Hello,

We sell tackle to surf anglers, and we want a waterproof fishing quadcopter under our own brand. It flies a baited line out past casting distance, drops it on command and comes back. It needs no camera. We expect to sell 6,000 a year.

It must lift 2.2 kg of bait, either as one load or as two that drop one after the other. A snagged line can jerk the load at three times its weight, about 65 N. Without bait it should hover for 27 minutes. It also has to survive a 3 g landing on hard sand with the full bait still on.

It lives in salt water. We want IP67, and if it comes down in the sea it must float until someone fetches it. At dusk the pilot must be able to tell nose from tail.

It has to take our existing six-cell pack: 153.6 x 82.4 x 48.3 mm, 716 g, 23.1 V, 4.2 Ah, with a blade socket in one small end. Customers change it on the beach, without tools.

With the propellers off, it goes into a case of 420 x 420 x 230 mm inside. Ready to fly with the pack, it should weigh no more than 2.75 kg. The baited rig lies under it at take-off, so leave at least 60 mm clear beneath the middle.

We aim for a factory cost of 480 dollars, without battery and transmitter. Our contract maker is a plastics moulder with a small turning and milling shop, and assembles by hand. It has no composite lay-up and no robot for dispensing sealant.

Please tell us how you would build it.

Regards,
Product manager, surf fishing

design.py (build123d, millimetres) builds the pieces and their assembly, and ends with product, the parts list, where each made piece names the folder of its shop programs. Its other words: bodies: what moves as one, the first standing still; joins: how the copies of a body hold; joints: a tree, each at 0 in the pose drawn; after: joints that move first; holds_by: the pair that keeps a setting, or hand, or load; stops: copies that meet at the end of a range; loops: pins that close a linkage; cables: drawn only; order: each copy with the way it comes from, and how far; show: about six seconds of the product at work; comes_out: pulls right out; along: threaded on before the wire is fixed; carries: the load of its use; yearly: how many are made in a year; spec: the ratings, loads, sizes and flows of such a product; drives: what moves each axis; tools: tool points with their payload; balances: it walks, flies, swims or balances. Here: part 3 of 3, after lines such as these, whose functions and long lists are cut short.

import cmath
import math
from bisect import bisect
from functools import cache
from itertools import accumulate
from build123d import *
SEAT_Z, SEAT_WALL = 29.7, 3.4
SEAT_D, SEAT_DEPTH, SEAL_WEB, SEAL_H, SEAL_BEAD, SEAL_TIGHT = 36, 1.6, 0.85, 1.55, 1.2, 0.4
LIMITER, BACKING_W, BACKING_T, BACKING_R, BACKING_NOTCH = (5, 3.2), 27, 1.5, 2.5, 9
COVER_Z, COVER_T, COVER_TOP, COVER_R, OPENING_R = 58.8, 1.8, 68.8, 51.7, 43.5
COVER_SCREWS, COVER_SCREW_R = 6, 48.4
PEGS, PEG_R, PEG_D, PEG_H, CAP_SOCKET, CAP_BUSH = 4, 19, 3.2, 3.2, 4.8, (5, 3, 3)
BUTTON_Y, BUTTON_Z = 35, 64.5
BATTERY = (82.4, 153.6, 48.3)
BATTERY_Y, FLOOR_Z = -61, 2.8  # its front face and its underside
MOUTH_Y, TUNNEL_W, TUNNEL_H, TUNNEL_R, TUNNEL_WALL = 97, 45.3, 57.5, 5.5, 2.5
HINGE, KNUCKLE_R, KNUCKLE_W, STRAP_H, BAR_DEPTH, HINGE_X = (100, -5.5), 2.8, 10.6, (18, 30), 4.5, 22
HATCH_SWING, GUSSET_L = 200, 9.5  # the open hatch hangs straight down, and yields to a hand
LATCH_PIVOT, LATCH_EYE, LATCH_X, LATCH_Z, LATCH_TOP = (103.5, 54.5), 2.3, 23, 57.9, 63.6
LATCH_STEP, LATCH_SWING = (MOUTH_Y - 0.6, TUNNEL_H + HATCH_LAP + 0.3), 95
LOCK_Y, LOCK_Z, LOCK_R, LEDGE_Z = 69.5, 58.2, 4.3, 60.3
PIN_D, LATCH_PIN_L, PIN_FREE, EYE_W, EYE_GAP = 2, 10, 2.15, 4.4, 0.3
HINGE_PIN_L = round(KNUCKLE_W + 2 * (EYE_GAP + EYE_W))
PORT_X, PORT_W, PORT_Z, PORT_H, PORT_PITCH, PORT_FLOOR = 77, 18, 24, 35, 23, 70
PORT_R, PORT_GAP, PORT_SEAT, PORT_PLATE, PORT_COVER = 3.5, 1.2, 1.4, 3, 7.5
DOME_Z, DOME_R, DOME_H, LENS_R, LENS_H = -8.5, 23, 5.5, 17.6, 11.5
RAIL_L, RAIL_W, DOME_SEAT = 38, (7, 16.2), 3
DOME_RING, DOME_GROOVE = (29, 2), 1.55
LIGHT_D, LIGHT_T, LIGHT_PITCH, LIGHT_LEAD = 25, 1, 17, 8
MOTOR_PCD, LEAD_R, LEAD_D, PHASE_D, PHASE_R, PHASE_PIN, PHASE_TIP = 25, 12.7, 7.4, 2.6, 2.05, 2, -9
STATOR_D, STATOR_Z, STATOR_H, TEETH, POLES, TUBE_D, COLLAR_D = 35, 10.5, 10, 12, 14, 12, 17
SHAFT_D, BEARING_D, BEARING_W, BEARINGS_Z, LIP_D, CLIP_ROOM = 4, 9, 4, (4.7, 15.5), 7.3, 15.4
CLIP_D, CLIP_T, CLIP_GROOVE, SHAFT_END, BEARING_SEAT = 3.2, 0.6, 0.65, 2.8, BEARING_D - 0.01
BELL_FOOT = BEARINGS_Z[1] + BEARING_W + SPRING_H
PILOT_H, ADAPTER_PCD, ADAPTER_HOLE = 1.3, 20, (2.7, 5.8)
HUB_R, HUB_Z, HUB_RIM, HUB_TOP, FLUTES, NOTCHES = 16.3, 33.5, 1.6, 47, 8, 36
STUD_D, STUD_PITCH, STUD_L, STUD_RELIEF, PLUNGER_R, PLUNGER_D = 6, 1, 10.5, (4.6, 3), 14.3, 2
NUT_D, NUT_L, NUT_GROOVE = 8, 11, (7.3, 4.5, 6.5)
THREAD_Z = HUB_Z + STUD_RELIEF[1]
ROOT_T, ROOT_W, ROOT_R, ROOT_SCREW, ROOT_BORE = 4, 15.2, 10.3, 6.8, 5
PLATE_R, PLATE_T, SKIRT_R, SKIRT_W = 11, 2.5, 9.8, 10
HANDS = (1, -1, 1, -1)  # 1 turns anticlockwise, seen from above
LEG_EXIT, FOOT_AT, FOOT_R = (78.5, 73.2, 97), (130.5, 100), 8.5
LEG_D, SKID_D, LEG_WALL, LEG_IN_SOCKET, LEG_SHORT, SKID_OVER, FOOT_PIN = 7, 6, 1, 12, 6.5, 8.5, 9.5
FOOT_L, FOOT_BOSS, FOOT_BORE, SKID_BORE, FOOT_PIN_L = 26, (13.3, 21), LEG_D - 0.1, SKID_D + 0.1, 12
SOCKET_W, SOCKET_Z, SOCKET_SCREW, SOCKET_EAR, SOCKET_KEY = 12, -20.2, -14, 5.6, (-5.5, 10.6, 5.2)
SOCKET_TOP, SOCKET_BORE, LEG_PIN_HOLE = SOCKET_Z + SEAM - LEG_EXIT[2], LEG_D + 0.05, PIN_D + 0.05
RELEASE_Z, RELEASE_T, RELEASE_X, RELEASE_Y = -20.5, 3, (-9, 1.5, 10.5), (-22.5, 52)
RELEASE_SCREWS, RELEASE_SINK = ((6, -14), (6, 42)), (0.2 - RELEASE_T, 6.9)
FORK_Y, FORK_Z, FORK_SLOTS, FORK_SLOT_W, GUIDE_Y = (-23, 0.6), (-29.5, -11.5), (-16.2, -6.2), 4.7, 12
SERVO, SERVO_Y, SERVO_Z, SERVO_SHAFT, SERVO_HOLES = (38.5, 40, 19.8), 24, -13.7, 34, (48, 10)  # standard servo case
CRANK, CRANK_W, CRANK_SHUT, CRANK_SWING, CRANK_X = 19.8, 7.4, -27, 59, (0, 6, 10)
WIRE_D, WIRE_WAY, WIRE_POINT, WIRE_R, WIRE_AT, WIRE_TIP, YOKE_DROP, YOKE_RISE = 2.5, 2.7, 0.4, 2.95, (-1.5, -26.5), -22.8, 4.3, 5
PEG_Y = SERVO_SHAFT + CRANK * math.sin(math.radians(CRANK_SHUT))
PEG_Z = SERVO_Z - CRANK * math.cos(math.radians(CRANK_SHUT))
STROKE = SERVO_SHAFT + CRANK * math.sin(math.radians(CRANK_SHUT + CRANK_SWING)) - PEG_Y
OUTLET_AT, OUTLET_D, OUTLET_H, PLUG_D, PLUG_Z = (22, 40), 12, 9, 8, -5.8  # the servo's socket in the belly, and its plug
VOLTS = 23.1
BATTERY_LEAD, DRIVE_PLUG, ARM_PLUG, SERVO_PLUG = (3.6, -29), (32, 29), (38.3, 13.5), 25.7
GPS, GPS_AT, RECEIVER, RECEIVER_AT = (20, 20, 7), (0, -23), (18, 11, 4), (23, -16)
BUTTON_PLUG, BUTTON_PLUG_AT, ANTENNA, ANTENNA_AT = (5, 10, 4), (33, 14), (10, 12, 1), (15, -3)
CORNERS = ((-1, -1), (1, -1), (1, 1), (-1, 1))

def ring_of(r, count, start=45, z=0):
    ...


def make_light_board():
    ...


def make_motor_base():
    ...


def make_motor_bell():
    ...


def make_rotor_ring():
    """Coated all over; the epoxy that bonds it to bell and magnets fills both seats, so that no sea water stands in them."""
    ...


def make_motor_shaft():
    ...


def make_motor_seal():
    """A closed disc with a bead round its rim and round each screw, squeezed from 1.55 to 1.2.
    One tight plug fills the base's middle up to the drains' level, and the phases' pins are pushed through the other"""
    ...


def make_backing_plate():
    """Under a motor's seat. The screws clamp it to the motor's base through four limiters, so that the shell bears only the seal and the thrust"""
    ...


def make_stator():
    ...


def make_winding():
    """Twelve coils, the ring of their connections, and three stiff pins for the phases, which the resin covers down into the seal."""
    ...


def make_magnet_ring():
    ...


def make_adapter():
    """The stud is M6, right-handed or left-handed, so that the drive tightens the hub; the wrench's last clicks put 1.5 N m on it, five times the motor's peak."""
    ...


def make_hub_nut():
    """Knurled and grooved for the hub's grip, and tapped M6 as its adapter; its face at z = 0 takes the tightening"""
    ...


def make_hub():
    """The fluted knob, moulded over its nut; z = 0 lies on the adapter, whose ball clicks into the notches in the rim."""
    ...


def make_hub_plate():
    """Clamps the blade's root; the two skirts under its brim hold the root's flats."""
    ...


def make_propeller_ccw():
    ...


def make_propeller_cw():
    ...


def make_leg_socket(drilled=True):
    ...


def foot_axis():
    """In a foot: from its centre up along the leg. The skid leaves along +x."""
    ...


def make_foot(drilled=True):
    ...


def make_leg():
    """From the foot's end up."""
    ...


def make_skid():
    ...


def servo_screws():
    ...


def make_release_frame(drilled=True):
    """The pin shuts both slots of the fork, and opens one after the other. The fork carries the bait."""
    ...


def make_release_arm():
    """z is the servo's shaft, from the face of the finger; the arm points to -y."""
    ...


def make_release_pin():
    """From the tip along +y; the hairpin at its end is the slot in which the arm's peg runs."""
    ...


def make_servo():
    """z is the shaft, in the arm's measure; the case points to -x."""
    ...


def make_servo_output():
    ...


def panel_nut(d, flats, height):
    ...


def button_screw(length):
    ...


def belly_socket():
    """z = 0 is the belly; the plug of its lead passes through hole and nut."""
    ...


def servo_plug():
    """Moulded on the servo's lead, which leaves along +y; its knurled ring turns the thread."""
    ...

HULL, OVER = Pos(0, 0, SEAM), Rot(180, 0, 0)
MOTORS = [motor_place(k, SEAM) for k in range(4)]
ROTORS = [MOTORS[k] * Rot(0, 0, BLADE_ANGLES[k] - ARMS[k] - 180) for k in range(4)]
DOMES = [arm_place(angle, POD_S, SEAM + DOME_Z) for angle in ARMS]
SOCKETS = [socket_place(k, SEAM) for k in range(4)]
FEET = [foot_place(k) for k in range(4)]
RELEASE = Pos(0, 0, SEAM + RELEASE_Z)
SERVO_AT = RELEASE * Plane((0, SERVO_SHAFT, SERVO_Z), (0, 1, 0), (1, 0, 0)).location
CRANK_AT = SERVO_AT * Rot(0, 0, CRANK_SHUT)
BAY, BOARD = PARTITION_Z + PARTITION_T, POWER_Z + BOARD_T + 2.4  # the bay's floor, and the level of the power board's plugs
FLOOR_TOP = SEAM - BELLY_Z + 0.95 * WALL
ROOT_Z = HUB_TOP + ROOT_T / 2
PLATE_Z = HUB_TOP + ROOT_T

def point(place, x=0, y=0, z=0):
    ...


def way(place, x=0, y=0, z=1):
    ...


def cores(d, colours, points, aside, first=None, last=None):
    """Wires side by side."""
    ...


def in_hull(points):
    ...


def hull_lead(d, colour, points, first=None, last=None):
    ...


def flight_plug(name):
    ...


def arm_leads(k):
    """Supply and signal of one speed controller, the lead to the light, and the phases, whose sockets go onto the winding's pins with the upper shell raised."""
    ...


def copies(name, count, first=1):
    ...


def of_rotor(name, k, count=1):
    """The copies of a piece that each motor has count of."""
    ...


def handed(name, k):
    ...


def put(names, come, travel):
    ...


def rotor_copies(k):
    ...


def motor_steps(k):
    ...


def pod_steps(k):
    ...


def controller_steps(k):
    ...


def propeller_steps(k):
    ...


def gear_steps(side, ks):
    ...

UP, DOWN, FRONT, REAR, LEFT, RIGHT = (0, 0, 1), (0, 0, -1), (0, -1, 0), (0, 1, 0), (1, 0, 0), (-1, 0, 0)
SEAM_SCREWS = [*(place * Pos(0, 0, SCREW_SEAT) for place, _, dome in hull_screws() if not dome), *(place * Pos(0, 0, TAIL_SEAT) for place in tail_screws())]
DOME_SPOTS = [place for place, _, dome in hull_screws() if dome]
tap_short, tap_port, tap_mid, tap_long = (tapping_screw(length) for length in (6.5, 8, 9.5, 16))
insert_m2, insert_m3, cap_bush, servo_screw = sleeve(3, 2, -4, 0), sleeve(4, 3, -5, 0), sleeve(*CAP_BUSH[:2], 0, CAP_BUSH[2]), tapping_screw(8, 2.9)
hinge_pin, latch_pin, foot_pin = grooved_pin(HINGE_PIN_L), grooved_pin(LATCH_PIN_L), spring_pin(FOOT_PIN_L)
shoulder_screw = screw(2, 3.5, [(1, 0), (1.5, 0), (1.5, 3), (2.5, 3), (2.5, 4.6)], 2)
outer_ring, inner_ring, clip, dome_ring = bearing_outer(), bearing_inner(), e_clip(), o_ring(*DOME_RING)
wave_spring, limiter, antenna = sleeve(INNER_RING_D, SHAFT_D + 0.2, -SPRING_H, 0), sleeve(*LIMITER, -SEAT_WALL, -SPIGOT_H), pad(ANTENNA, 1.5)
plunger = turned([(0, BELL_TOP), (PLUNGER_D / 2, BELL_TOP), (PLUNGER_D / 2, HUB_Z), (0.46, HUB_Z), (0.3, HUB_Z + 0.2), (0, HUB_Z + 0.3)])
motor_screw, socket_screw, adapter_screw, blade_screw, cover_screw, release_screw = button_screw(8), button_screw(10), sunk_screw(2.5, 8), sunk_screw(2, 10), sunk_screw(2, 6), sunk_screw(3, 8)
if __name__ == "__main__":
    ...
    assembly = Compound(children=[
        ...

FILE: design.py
        *[place * Pos(0, 0, -DOME_GROOVE / 2) * dome_ring for place in DOMES],  # Dome O-ring
        *[place * OVER * make_light_board() for place in DOMES],  # Light board
        *[place * Pos(0, y * LIGHT_PITCH / 2, -LIGHT_T) * OVER * tap_short for place in DOMES for y in (-1, 1)],  # Light screw
        *[HULL * place * Pos(0, 0, DOME_Z - DOME_SEAT) * OVER * tap_long for place in DOME_SPOTS],  # Dome screw
        *[place * Pos(0, 0, -SEAT_DEPTH) * make_motor_seal() for place in MOTORS],  # Motor seal
        *[place * make_motor_base() for place in MOTORS],  # Motor base
        *[place * spot * limiter for place in MOTORS for spot in ring_of(MOTOR_PCD / 2, 4)],  # Limiter
        *[place * Pos(0, 0, -SEAT_WALL - BACKING_T) * make_backing_plate() for place in MOTORS],  # Backing plate
        *[place * spot * OVER * motor_screw for place in MOTORS for spot in ring_of(MOTOR_PCD / 2, 4, z=-SEAT_WALL - BACKING_T)],  # Motor screw
        *[place * make_stator() for place in MOTORS],  # Stator
        *[place * make_winding() for place in MOTORS],  # Winding
        *[place * Pos(0, 0, z) * outer_ring for place in MOTORS for z in BEARINGS_Z],  # Bearing outer ring
        *[place * Pos(0, 0, z) * inner_ring for place in MOTORS for z in BEARINGS_Z],  # Bearing inner ring
        *[place * make_motor_shaft() for place in ROTORS],  # Motor shaft
        *[place * Pos(0, 0, BELL_FOOT) * wave_spring for place in ROTORS],  # Wave spring

        *[place * Pos(0, 0, BEARINGS_Z[0] - CLIP_T - 0.03) * clip for place in ROTORS],  # Shaft clip
        *[place * make_motor_bell() for place in ROTORS],  # Motor bell
        *[place * make_rotor_ring() for place in ROTORS],  # Rotor ring
        *[place * make_magnet_ring() for place in ROTORS],  # Magnet ring
        *[place * make_adapter() for place in ROTORS[::2]],  # Adapter CCW
        *[place * make_adapter() for place in ROTORS[1::2]],  # Adapter CW
        *[place * spot * adapter_screw for place in ROTORS for spot in ring_of(ADAPTER_PCD / 2, 4, z=HUB_Z - 0.1)],  # Adapter screw
        *[place * plunger.translate((PLUNGER_R, 0, 0)) for place in ROTORS],  # Ball plunger
        *[place * Pos(0, 0, HUB_Z) * make_hub_nut() for place in ROTORS[::2]],  # Hub nut CCW
        *[place * Pos(0, 0, HUB_Z) * make_hub_nut() for place in ROTORS[1::2]],  # Hub nut CW
        *[place * Pos(0, 0, HUB_Z) * make_hub() for place in ROTORS],  # Hub
        *[place * spot * insert_m2 for place in ROTORS for spot in ring_of(ROOT_SCREW, 2, 0, HUB_TOP)],  # Hub insert
        *[place * Pos(0, 0, ROOT_Z) * make_propeller_ccw() for place in ROTORS[::2]],  # Propeller CCW
        *[place * Pos(0, 0, ROOT_Z) * make_propeller_cw() for place in ROTORS[1::2]],  # Propeller CW
        *[place * Pos(0, 0, PLATE_Z) * make_hub_plate() for place in ROTORS],  # Hub plate
        *[place * spot * blade_screw for place in ROTORS for spot in ring_of(ROOT_SCREW, 2, 0, PLATE_Z + PLATE_T - 0.06)],  # Blade screw
        *[place * make_leg_socket() for place in SOCKETS],  # Leg socket
        *[place * Pos(SOCKET_SCREW, 0, SOCKET_TOP) * OVER * insert_m3 for place in SOCKETS],  # Socket insert
        *[place * Pos(SOCKET_SCREW, 0, SOCKET_TOP - SOCKET_EAR) * OVER * socket_screw for place in SOCKETS],  # Socket screw
        *[place * foot_axis().offset(LEG_SHORT).location * make_leg() for place in FEET],  # Leg
        *[place * make_foot() for place in FEET],  # Foot
        *[place * foot_axis().offset(FOOT_PIN).location * Rot(0, 90, 0) * Pos(0, 0, -FOOT_PIN_L / 2) * foot_pin for place in FEET],  # Foot pin
        *[Pos(x * FOOT_AT[0], 0, FOOT_R) * Rot(90, 0, 0) * make_skid() for x in (-1, 1)],  # Skid
        RELEASE * make_release_frame(),  # Release frame-1
        *[RELEASE * Pos(x, y, 0) * OVER * insert_m3 for x, y in RELEASE_SCREWS],  # Release insert
        *[RELEASE * Pos(x, y, RELEASE_SINK[0] + RELEASE_SINK[1] / 2 - 3.36) * OVER * release_screw for x, y in RELEASE_SCREWS],  # Release screw
        SERVO_AT * make_servo(),  # Servo-1
        CRANK_AT * make_servo_output(),  # Servo output-1
        *[RELEASE * Pos(RELEASE_X[0] - 2.5, y, z) * Rot(0, -90, 0) * servo_screw for y, z in servo_screws()],  # Servo screw
        CRANK_AT * make_release_arm(),  # Release arm-1
        CRANK_AT * Pos(0, 0, CRANK_X[2]) * button_screw(6),  # Arm screw-1
        CRANK_AT * Pos(0, -CRANK, CRANK_X[0]) * OVER * insert_m2,  # Peg insert-1
        CRANK_AT * Pos(0, -CRANK, CRANK_X[0]) * OVER * shoulder_screw,  # Peg screw-1
        RELEASE * Pos(WIRE_AT[0], WIRE_TIP, WIRE_AT[1]) * make_release_pin(),  # Release pin-1
        RELEASE * Pos(*OUTLET_AT, 0) * belly_socket(),  # Belly socket-1
        Pos(*OUTLET_AT, FLOOR_TOP) * panel_nut(OUTLET_D, 14, 2.5),  # Belly nut-1
        RELEASE * Pos(*OUTLET_AT, 0) * servo_plug(),  # Servo plug-1
    ])


def made(folder, material, finish, **more):
    return {"folder": folder, "material": material, "finish": finish, **more}


def bought(name, finish, grams, **more):
    return {"bought": name, "finish": finish, "grams": grams, **more}


def stainless(name, grade=316):
    return {"bought": name, "finish": "stainless steel", "material": f"stainless steel {grade}"}


def thread(male, d, pitch, z0, z1):
    return [{"male": male, "d": d, "pitch": pitch, "from": [0, 0, z0], "to": [0, 0, z1]}]


ORANGE, BLACK, GREY = "#f4622a plastic", "#1b1b1d plastic", "#6f7276 plastic"
ANODISED, ANODISED_GREY = "#222326 anodised", "#4a4c50 anodised"
SERVO_NAME = "waterproof standard servo 6 V 2 A, 1.5 N m, 275:1 metal gears, potentiometer, stall cut-off, 25T spline, IP67"
STATOR_NAME = "wound stator 35 x 10, 12 slots, resin coated, with three 2 mm pins, for 6 cells, 330 W 450 rpm/V"
BUTTON_NAME = "latching push button M8, 30 V 0.5 A, IP67, with panel seal"
OUTLET_NAME = "panel socket M12 x 1, 3 poles, 30 V 4 A, IP68, with panel seal and leads"
SHOULDER_SCREW = bought("shoulder screw 3 x 3, M2", "stainless steel", 0.5, material="stainless steel 316", threads=thread(True, 2, 0.4, 0, -3.5))
ROTOR_NAMES = ("front right rotor", "front left rotor", "rear left rotor", "rear right rotor")

product = {
    "name": "Fisherman + waterproof fishing drone",
    "yearly": 6000,
    "pieces": {
        "Upper shell": made("upper_shell", "ABS", ORANGE),
        "Lower shell": made("lower_shell", "ABS", BLACK),
        "Hull gasket": made("hull_gasket", "silicone", "#e8e8e8 rubber"),
        "Partition": made("partition", "ABS", BLACK),
        "Damping pad": made("damping_pad", "foam", "dark grey foam"),
        "Flight board": made("flight_board", "FR4", "green"),
        "Top cover": made("top_cover", "ABS", "#2a2b2e plastic"),
        "Vent cap": made("vent_cap", "ABS", BLACK),
        "Power board": made("power_board", "FR4", "black"),
        "Heat spreader": made("heat_spreader", "aluminium 5052-H32", ANODISED),
        "Thermal pad": made("thermal_pad", "silicone", "#8fa3b8 rubber"),
        "Battery tray": made("battery_tray", "ABS", BLACK),
        "Hatch": made("hatch", "PA6-GF30", BLACK),
        "Hatch seal": made("hatch_seal", "rubber EPDM", "black rubber"),
        "Battery pad": made("battery_pad", "foam", "dark grey foam"),
        "Latch": made("latch", "PA6-GF30", BLACK),
        "Lock": made("lock", "PA6-GF30", BLACK),
        "Port gasket": made("port_gasket", "silicone", "black rubber"),
        "Port plate": made("port_plate", "ABS", BLACK),
        "Antenna cover": made("antenna_cover", "ABS", BLACK),
        "Light dome": made("light_dome", "PC", "clear"),
        "Light board": made("light_board", "FR4", "white"),
        "Motor seal": made("motor_seal", "rubber NBR", "black rubber"),
        "Backing plate": made("backing_plate", "aluminium 5052-H32", "aluminium"),
        "Motor base": made("motor_base", "aluminium 6061-T6", ANODISED),
        "Motor bell": made("motor_bell", "aluminium 6061-T6", ANODISED),
        "Rotor ring": made("rotor_ring", "stainless steel 430", "#18191b paint"),
        "Motor shaft": made("motor_shaft", "stainless steel 316", "stainless steel"),
        # The threads of the CW adapter and nut are cut left-handed, and listed without their hand
        "Adapter CCW": made("adapter_ccw", "aluminium 6061-T6", ANODISED, threads=thread(True, STUD_D, STUD_PITCH, THREAD_Z, HUB_Z + STUD_L)),
        "Adapter CW": made("adapter_cw", "aluminium 6061-T6", ANODISED, threads=thread(True, STUD_D, STUD_PITCH, THREAD_Z, HUB_Z + STUD_L)),
        "Hub nut CCW": made("hub_nut_ccw", "stainless steel 316", "stainless steel", threads=thread(False, STUD_D, STUD_PITCH, 0, NUT_L)),
        "Hub nut CW": made("hub_nut_cw", "stainless steel 316", "stainless steel", threads=thread(False, STUD_D, STUD_PITCH, 0, NUT_L)),
        "Hub": made("hub", "PA6-GF30", BLACK),
        "Propeller CCW": made("propeller_ccw", "PA6-GF30", "#2b2b2e plastic"),
        "Propeller CW": made("propeller_cw", "PA6-GF30", "#2b2b2e plastic"),
        "Hub plate": made("hub_plate", "PA6-GF30", BLACK),
        "Leg socket": made("leg_socket", "PA6-GF30", BLACK),
        "Leg": made("leg", "aluminium 6061-T6", ANODISED_GREY),
        "Skid": made("skid", "aluminium 6061-T6", ANODISED_GREY),
        "Foot": made("foot", "TPU", BLACK),
        "Release frame": made("release_frame", "PA6-GF30", GREY),
        "Release arm": made("release_arm", "PA6-GF30", GREY),
        "Release pin": made("release_pin", "stainless steel 316", "stainless steel"),
        "Battery": bought("lithium polymer battery 6S 23.1 V 4200 mAh 20 C, with protection and thermistor", "#303236 plastic", 716),
        "Battery plug": bought("blade battery connector 30 V 60 A, with leads", "#d8a520 plastic", 8),
        "Speed controller": bought("sine-wave speed controller 6S 40 A, coated board, with leads and 2 mm sockets for the phases", "#16324f plastic", 18),
        "Satellite module": bought("satellite receiver and compass module 5 V 40 mA, with patch antenna", "#b9a98c plastic", 10),
        "Receiver": bought("radio receiver 2.4 GHz, 6 channels and telemetry on one wire, two antenna inputs, 5 V 30 mA", "#20552f plastic", 2),
        "Antenna": bought("printed antenna 2.4 GHz, with coaxial lead", "#20552f plastic", 0.5),
        "Service socket": bought("round service socket, 4 pins, USB 5 V", "brass", 1.5),
        "Power button": bought(BUTTON_NAME, "#3a3b3e paint", 3, threads=thread(True, 8, 0.75, 0, -6)),
        "Button plug": bought("in-line plug and socket, 2 poles, latching, 30 V 1 A", "white plastic", 0.3),
        "Button nut": bought("panel nut M8 x 0.75", "stainless steel", 0.6, threads=thread(False, 8, 0.75, 0, 2)),
        "Vent membrane": bought("self-adhesive vent membrane 29 x 20, porous PTFE on a backing, IP67, 10 l/min at 70 mbar", "white plastic", 0.2),
        "Stator": bought(STATOR_NAME, "steel", 35),
        "Winding": bought(STATOR_NAME, "copper", 22),
        "Magnet ring": bought("rotor magnet ring 39.5 x 35.6 x 11, 14 poles, NdFeB, epoxy coated", "#2a2a2c paint", 16.5),
        "Bearing outer ring": stainless("BEARING 684", 420),
        "Bearing inner ring": stainless("BEARING 684", 420),
        "Shaft clip": stainless("DIN6799 3.2"),
        # The wave spring takes up the stack's scatter of -0.2 to +0.4, and preloads both bearings with 4 to 9 N against the clip, the way the thrust pulls
        "Wave spring": bought("wave spring 5.6 x 4.2, free length 2.5, 7 N at 1.5", "stainless steel", 0.05, material="stainless spring steel 301"),
        "Limiter": bought("spacer sleeve 5 x 3.2 x 3", "aluminium", 0.1, material="aluminium 6061-T6"),
        "Ball plunger": bought("press-in ball plunger 2 x 3.5, stroke 0.3", "stainless steel", 0.1, material="stainless steel 316"),
        "Servo": bought(SERVO_NAME, "#1f2022 plastic", 66),
        "Servo output": bought(SERVO_NAME, "steel", 2, threads=thread(False, 3, 0.5, CRANK_X[1] + 2, CRANK_X[1] - 4)),
        "Belly socket": bought(OUTLET_NAME, BLACK, 2, threads=thread(True, OUTLET_D, 1, 0, OUTLET_H) + thread(False, PLUG_D, 1, -1.5, 5)),
        "Belly nut": bought("panel nut M12 x 1", BLACK, 0.3, threads=thread(False, OUTLET_D, 1, 0, 2.5)),
        "Servo plug": bought("low angled plug with coupling screw M8 x 1, 3 poles, 30 V 4 A, IP68", BLACK, 1.5, threads=thread(True, PLUG_D, 1, -1.5, 4)),
        "Cap bush": bought("silicone tube 3 x 5, cut 3 long", "black rubber", 0.05, material="silicone"),
        "Cover O-ring": {"bought": "ORING 87x1.5", "material": "silicone"},
        "Dome O-ring": {"bought": "ORING 29x2", "material": "silicone"},
        "Lock O-ring": {"bought": "ORING 3x1", "material": "rubber EPDM"},
        "Lock screw": SHOULDER_SCREW,
        "Peg screw": SHOULDER_SCREW,
        **{name: stainless("TAPPING 2.2x6.5") for name in ("Board screw", "Plug screw", "Light screw", "Controller screw")},
        "Port screw": stainless("TAPPING 2.2x8"),
        "Servo screw": stainless("TAPPING 2.9x8"),
        **{name: stainless("TAPPING 2.2x9.5") for name in ("Hull screw", "Tray screw")},
        "Dome screw": stainless("TAPPING 2.2x16"),
        # All screws in metal threads, the shoulder screws too, have a thread-locking patch
        "Motor screw": stainless("ISO7380 M3x8"),
        "Socket screw": stainless("ISO7380 M3x10"),
        "Arm screw": stainless("ISO7380 M3x6"),
        "Cover screw": stainless("ISO10642 M2x6"),
        "Blade screw": stainless("ISO10642 M2x10"),
        "Adapter screw": stainless("ISO10642 M2.5x8"),
        "Release screw": stainless("ISO10642 M3x8"),
        "Hatch pin": stainless(f"centre-grooved pin 2 x {HINGE_PIN_L}, ISO 8742"),
        "Latch pin": stainless(f"half-length grooved pin 2 x {LATCH_PIN_L}, ISO 8745"),
        "Foot pin": stainless(f"slotted spring pin 2 x {FOOT_PIN_L}, ISO 8752"),
        **{name: {"bought": "INSERT M2x4"} for name in ("Cover insert", "Lock insert", "Hub insert", "Peg insert")},
        **{name: {"bought": "INSERT M3x5"} for name in ("Socket insert", "Release insert")},
    },
    "bodies": {
        "frame": ["Lower shell-1"],
        **{name: rotor_copies(k) for k, name in enumerate(ROTOR_NAMES)},
        "release arm": ["Servo output-1", "Release arm-1", "Arm screw-1", "Peg insert-1", "Peg screw-1"],
        "release pin": ["Release pin-1"],
        "hatch": ["Hatch-1", "Hatch seal-1", "Battery pad-1", *copies("Hatch pin", 2)],
        "latch": ["Latch-1", *copies("Latch pin", 2)],
        "lock": ["Lock-1"],
        "battery": ["Battery-1"],
    },
    # Only the bearings' outer rings are pressed, into the bare base. The inner rings slide on the shaft, shut in between wave spring and clip, whose preload turns them with it
    "joins": [
        ["Partition-1", "Upper shell-1", "glue"], ["Damping pad-1", "Partition-1", "glue"], ["Flight board-1", "Damping pad-1", "glue"], ["Satellite module-1", "Partition-1", "glue"], ["Receiver-1", "Partition-1", "glue"],
        ["Vent membrane-1", "Top cover-1", "glue"], ["Service socket-1", "Upper shell-1", "glue"], ["Antenna-1", "Antenna cover-1", "glue"], ["Antenna-2", "Top cover-1", "glue"],
        ["Button plug-1", "Partition-1", "glue"], *[[c, "Lower shell-1", "glue"] for c in copies("Heat spreader", 4)], *[[f"Thermal pad-{n}", f"Heat spreader-{n}", "glue"] for n in range(1, 5)],
        ["Battery pad-1", "Hatch-1", "glue"], ["Hatch seal-1", "Hatch-1", "glue"], ["Lock insert-1", "Upper shell-1", "press"], ["Peg insert-1", "Release arm-1", "press"],
        *[[c, other, "press"] for c in copies("Cap bush", PEGS) for other in ("Top cover-1", "Vent cap-1")],
        *[[c, "Upper shell-1", "press"] for c in copies("Cover insert", COVER_SCREWS)],
        *[[c, "Hatch-1", "press"] for c in copies("Hatch pin", 2)],
        *[[c, "Lower shell-1", "press"] for c in copies("Socket insert", 4) + copies("Release insert", 2)],
        *[[c, "Latch-1", "press"] for c in copies("Latch pin", 2)],
        *[join for k, n in enumerate(range(1, 5)) for join in (
            [f"Stator-{n}", f"Motor base-{n}", "glue"], [f"Motor shaft-{n}", f"Motor bell-{n}", "press"], [f"Rotor ring-{n}", f"Motor bell-{n}", "glue"], [f"Magnet ring-{n}", f"Rotor ring-{n}", "glue"],
            [f"Ball plunger-{n}", handed("Adapter", k), "press"], [f"Hub-{n}", handed("Hub nut", k), "overmould"], *([c, f"Hub-{n}", "press"] for c in of_rotor("Hub insert", k, 2)),
            *([c, f"Motor base-{n}", "press"] for c in of_rotor("Bearing outer ring", k, 2)),
            [f"Leg-{n}", f"Leg socket-{n}", "glue"], [f"Leg-{n}", f"Foot-{n}", "press"], [f"Foot pin-{n}", f"Foot-{n}", "press"], [f"Skid-{1 if CORNERS[k][0] < 0 else 2}", f"Foot-{n}", "glue"])],
    ],
    "joints": [
        *[{"name": name, "type": "hinge", "on": "frame", "moves": name, "at": point(MOTORS[k], z=STATOR_Z), "axis": way(MOTORS[k], z=HANDS[k])} for k, name in enumerate(ROTOR_NAMES)],
        {"name": "release", "type": "hinge", "on": "frame", "moves": "release arm", "at": point(SERVO_AT, z=RELEASE_X[1]), "axis": [1, 0, 0], "range": [0, CRANK_SWING]},
        {"name": "release pin", "type": "slide", "on": "frame", "moves": "release pin", "at": point(RELEASE, WIRE_AT[0], 4, WIRE_AT[1]), "axis": [0, 1, 0], "range": [0, round(STROKE, 1)]},
        {"name": "lock", "type": "hinge", "on": "frame", "moves": "lock", "at": point(HULL, 0, LOCK_Y, LOCK_Z + 1), "axis": [0, 0, 1], "holds_by": ["Lock O-ring-1", "Lock-1"]},
        {"name": "hatch", "type": "hinge", "on": "frame", "moves": "hatch", "at": point(HULL, 0, *HINGE), "axis": [-1, 0, 0], "range": [0, HATCH_SWING], "after": {"lock": 180, "latch": 45}, "holds_by": ["Latch-1", "Upper shell-1"]},
        {"name": "latch", "type": "hinge", "on": "hatch", "moves": "latch", "at": point(HULL, 0, *LATCH_PIVOT), "axis": [-1, 0, 0], "range": [0, LATCH_SWING], "after": {"lock": 180}, "holds_by": ["Lock-1", "Latch-1"]},
        # The battery clicks onto a detent in its plug, which is left out; the hatch's pad holds it there in flight
        {"name": "battery", "type": "slide", "on": "frame", "moves": "battery", "at": point(HULL, 0, 0, FLOOR_Z + BATTERY[2] / 2), "axis": [0, 1, 0], "range": [0, MOUTH_Y - BATTERY_Y], "comes_out": True,
         "after": {"lock": 180, "latch": 45, "hatch": HATCH_SWING}},
    ],
    "stops": [{"joint": "hatch", "at": HATCH_SWING, "between": ["Hatch-1", "Lower shell-1"]}, {"joint": "latch", "at": LATCH_SWING, "between": ["Latch-1", "Hatch-1"]}, {"joint": "battery", "at": 0, "between": ["Battery-1", "Battery plug-1"]}],
    "loops": [{"between": ["release pin", "release arm"], "type": "slot", "at": point(RELEASE, WIRE_AT[0], PEG_Y, PEG_Z), "axis": [1, 0, 0], "along": [0, 0, 1]}],
    # At its peak a rotor turns 9,000 rpm on 14 A and lifts 17 N; the release needs 0.33 N m under the full bait, 0.7 on a snagged line and 1 in the line's jerk
    "drives": [
        *[{"joint": name, "by": [f"Stator-{k + 1}", f"Magnet ring-{k + 1}"], "rated": 0.22, "peak": 0.3, "speed": 54000, "brake": False} for k, name in enumerate(ROTOR_NAMES)],
        {"joint": "release", "by": ["Servo-1", "Servo output-1"], "rated": 0.5, "peak": 1.5, "speed": 300, "brake": False},
    ],
    "tools": [{"on": "Release frame-1", "at": point(RELEASE, WIRE_AT[0], FORK_SLOTS[1], WIRE_AT[1]), "payload_kg": 2.2}],
    "balances": True,
    "carries": [{"on": ["Release pin-1"], "newtons": 21.6}],
    # Rails and leads:
    # - Battery, 23.1 V (26.4 V full), 9 A in hover, 30 A loaded, 56 A peak: two 14 AWG silicone leads from the battery plug to the power board's XT60.
    # - The power button feeds the gates of the power board's two main transistors; when it is off, they cut the battery from all drives. Its pair parts at a plug in the top bay.
    # - Switched battery rail: a pair of 16 AWG leads from an XT30 to each 40 A speed controller (14 A peak), and three 18 AWG phases from there to its winding's pins.
    #   The controller senses the rotor from the winding; there is no encoder and no brake.
    # - 6 V, 3 A from a converter that limits its own current, behind a 2 A fuse and a diode, for all that can get wet: the servo (2 A at stall; three wires, through the belly's socket),
    #   and behind a resettable fuse the four light boards (60 mA a colour, three wires). The rear lights' colours are crossed: when the front is red, the rear is green.
    # - 5 V, 0.6 A from a second converter with its own fuse and diode, for the flight board alone.
    # - The ten-wire harness takes 5 V, ground and the battery's voltage up to the flight board, and four throttles, the servo's pulse and two light signals down;
    #   the power board passes each throttle on to its speed controller by a twisted pair, and the servo's pulse through a resistor.
    # - 3.3 V from the flight board's regulator: processor, gyroscope and accelerometer, barometer. Satellite module, receiver and service socket plug into that board.
    # - The receiver's one signal wire brings the sticks in, and takes the battery's voltage and the satellites' fix out to the pilot.
    # - The receiver has two antennas: one under the top cover, 40 above the water when the hull floats, and one on the flank, which the battery doesn't screen from below.
    "cables": [
        *[cable for k in range(4) for cable in arm_leads(k)],
        *[hull_lead(3.6, colour, [(x, -67.5, FLOOR_Z), (x, -63.9, -5.2), (x, -55, BOARD + 1), (x, BATTERY_LEAD[1], BOARD + 1)], DOWN, REAR) for colour, x in (("red", -BATTERY_LEAD[0]), ("black", BATTERY_LEAD[0]))],
        hull_lead(2.6, "black", [flight_plug("harness"), (-32, 6, BAY + 3.4), (-42, 3, BAY - 0.4), (-51, 3, 48), (-58, 3, 30), (-59, 2, 8), (-53, 0, -5.5), (-ARM_PLUG[0], 0, BOARD - 0.9)], RIGHT, LEFT),
        *cores(1, ("red", "red"), in_hull([(4, BUTTON_Y, BAY + 3.6), (18, 32, BAY + 3.4), (29.5, 25, BAY + 2.6), (BUTTON_PLUG_AT[0], BUTTON_PLUG_AT[1] + BUTTON_PLUG[1] / 2, BAY + 2.2)]), UP, LEFT, FRONT),
        *cores(1, ("red", "red"), in_hull([(BUTTON_PLUG_AT[0], BUTTON_PLUG_AT[1] - BUTTON_PLUG[1] / 2, BAY + 2.2), (36, 4, BAY + 1.8), (43, 3, BAY - 0.6), (52, 3, 48), (58, 3, 30), (59, 2, 8), (53, 0, -5.5), (ARM_PLUG[0], 0, BOARD)]),
               (0.7, 0.7, 0), FRONT, RIGHT),
        hull_lead(2.2, "grey", [(-GPS[0] / 2, GPS_AT[1], BAY + 2.2), (-15, -17, BAY + 4.2), flight_plug("satellite")], RIGHT, REAR),
        *cores(0.8, ("red", "white", "black"), in_hull([(RECEIVER_AT[0] - 6, RECEIVER_AT[1] + 2, BAY + RECEIVER[2]), (13, -10.5, BAY + 5.4), flight_plug("radio")]), LEFT, (-1, 1, 0.8), REAR),
        hull_lead(1.1, "black", [(31, -10.5, BAY + 3), (35, -4.5, BAY + 2.2), (43, -3, BAY - 0.6), (52, -3, 48), (59, -2, 33), (67, 0, PORT_Z), (PORT_X + PORT_GAP + PORT_COVER - 2.8, 0, PORT_Z)], (0.3, 1, 0), LEFT),
        hull_lead(1.1, "black", [(RECEIVER_AT[0] + 5, RECEIVER_AT[1] - 3, BAY + RECEIVER[2]), (22, -25, BAY + 6), (15, -21, BAY + 8.5), (*ANTENNA_AT, COVER_TOP - 1.7 - ANTENNA[2])], (-0.5, -1, 0.6), (0, 1, 0.3)),
        hull_lead(2.2, "white", [flight_plug("service"), (-32, -3.5, BAY + 3), (-42, -3.5, BAY - 0.4), (-51, -3.5, 48), (-57, -2, 32), (4 - PORT_FLOOR, 0, PORT_Z)], RIGHT, RIGHT),
        hull_lead(2.4, "black", [(-30, SERVO_Y + SERVO[1] / 2, RELEASE_Z + SERVO_Z + 4), (-28, 52, -30), (-17, 60, -29), (10, 62, -29), (20, 56, -27.5), (OUTLET_AT[0], OUTLET_AT[1] + PLUG_D, RELEASE_Z + PLUG_Z)], REAR, FRONT),
        *cores(1.2, ("black", "red", "white"), in_hull([(*OUTLET_AT, RELEASE_Z + OUTLET_H), (18, 41, -5), (7, 42, -4.5), (0, 36, -7.5), (0, SERVO_PLUG, BOARD)]), (0.7, 0.7, 0), UP, FRONT),
    ],
    # Every lead is plugged into the power board before the tray covers it. Harness and button lead wait on the tray, and are drawn up through the open deck,
    # with the leads of both flank ports, before the partition goes in. The button and the top antenna are plugged in the bay, and the servo from outside.
    "order": [
        *[step for k in range(4) for step in motor_steps(k)],
        {"group": "antenna", "steps": [{"put": ["Antenna cover-1"]}, put("Antenna-1", RIGHT, 10)]},
        {"group": "upper hull", "steps": [
            {"put": ["Upper shell-1"]}, put([*copies("Cover insert", COVER_SCREWS), "Lock insert-1"], UP, 10), put("Service socket-1", RIGHT, 15),
            put("Port gasket-1", RIGHT, 5), put("Port plate-1", RIGHT, 5), put(copies("Port screw", 2), RIGHT, 12),
            put("Port gasket-2", LEFT, 5), put("@antenna", LEFT, 5), put(copies("Port screw", 2, 3), LEFT, 16),
            *[step for k in range(4) for step in pod_steps(k)]]},
        {"group": "tray", "steps": [{"put": ["Battery tray-1"]}, put("Battery plug-1", UP, 25), put(copies("Plug screw", 2), UP, 25)]},
        {"group": "hatch", "steps": [{"put": ["Hatch-1"]}, put(["Hatch seal-1", "Battery pad-1"], FRONT, 10)]},
        {"put": ["Lower shell-1"]},
        put(copies("Socket insert", 4) + copies("Release insert", 2), DOWN, 10), put("Belly socket-1", DOWN, 12), put("Belly nut-1", UP, 25),
        put("Power board-1", UP, 25), put(copies("Board screw", 4), UP, 25),
        *[step for k in range(4) for step in controller_steps(k)],
        put("@tray", UP, 20), put(copies("Tray screw", 4), UP, 35),
        put(copies("Light board", 4), DOWN, 10), put(copies("Light screw", 8), DOWN, 12),
        put("Hull gasket-1", UP, 30), put("@upper hull", UP, 40), put(copies("Hull screw", len(SEAM_SCREWS)), DOWN, 30),
        *[step for n in range(1, 5) for step in ({"group": f"dome {n}", "steps": [{"put": [f"Light dome-{n}"]}, put(f"Dome O-ring-{n}", UP, 5)]}, put(f"@dome {n}", DOWN, 12))],
        put(copies("Dome screw", len(DOME_SPOTS)), DOWN, 25),
        put("Partition-1", UP, 15), put(["Damping pad-1", "Satellite module-1", "Receiver-1", "Button plug-1"], UP, 15), put("Flight board-1", UP, 15), put("Cover O-ring-1", UP, 10),
        {"group": "cover", "steps": [{"put": ["Top cover-1"]}, put("Power button-1", UP, 15), put("Button nut-1", DOWN, 10), put("Vent membrane-1", UP, 10), put("Antenna-2", DOWN, 15)]},
        put("@cover", UP, 15), put(copies("Cover screw", COVER_SCREWS), UP, 20), put(copies("Cap bush", PEGS), UP, 6), put("Vent cap-1", UP, 20),
        put("Battery-1", REAR, 175),
        put("@hatch", REAR, 15), put("Hatch pin-1", RIGHT, 22), put("Hatch pin-2", LEFT, 22),
        put("Latch-1", UP, 15), put("Latch pin-1", RIGHT, 12), put("Latch pin-2", LEFT, 12), put("Lock-1", UP, 10), put("Lock O-ring-1", UP, 10), put("Lock screw-1", UP, 12),
        {"group": "release", "steps": [{"put": ["Release frame-1"]}, put("Release pin-1", REAR, 45), put(["Servo-1", "Servo output-1"], RIGHT, 25), put(copies("Servo screw", 4), RIGHT, 35)]},
        put("@release", DOWN, 15), put(copies("Release screw", 2), DOWN, 40), put("Servo plug-1", DOWN, 12),
        {"group": "crank", "steps": [{"put": ["Release arm-1"]}, put("Peg insert-1", RIGHT, 8)]},
        put("@crank", LEFT, 15), put("Arm screw-1", LEFT, 10), put("Peg screw-1", RIGHT, 12),
        *gear_steps(1, (0, 3)), *gear_steps(2, (1, 2)),
        *[step for k in range(4) for step in propeller_steps(k)],
    ],
    "show": [
        {"move": dict.fromkeys(ROTOR_NAMES, 360), "seconds": 1.5},
        {"light": True, "seconds": 0.3},
        {"move": dict.fromkeys(ROTOR_NAMES, 1440), "seconds": 1.5, "steady": True},
        {"move": {**dict.fromkeys(ROTOR_NAMES, 2520), "release": CRANK_SWING}, "seconds": 1.5, "steady": True},
        {"move": {**dict.fromkeys(ROTOR_NAMES, 3240), "release": 0}, "seconds": 1.2, "steady": True},
    ],
    "spec": {"size": [None, None, 218], "grams": 2291, "volts": VOLTS, "watts": 215, "run_hours": 0.45, "ip": 67,
             # The pin's friction under the line's jerk of 65 N
             "work": [{"drive": "release", "by": "motor", "out": "release pin", "travel": round(STROKE, 1), "newtons": 39, "rated": 1500}],
             # A rotor's full thrust, a leg's share of a landing at 3 g with the bait, the bait's jerk, and a hand on the open hatch
             "loads": [{"on": "Hub-1", "newtons": 17.5, "way": way(MOTORS[0])}, {"on": "Foot-1", "newtons": 33, "way": list(UP)}, {"on": "Release pin-1", "newtons": 65, "way": list(DOWN)}, {"joint": "hatch", "newtons": 50}]},
}
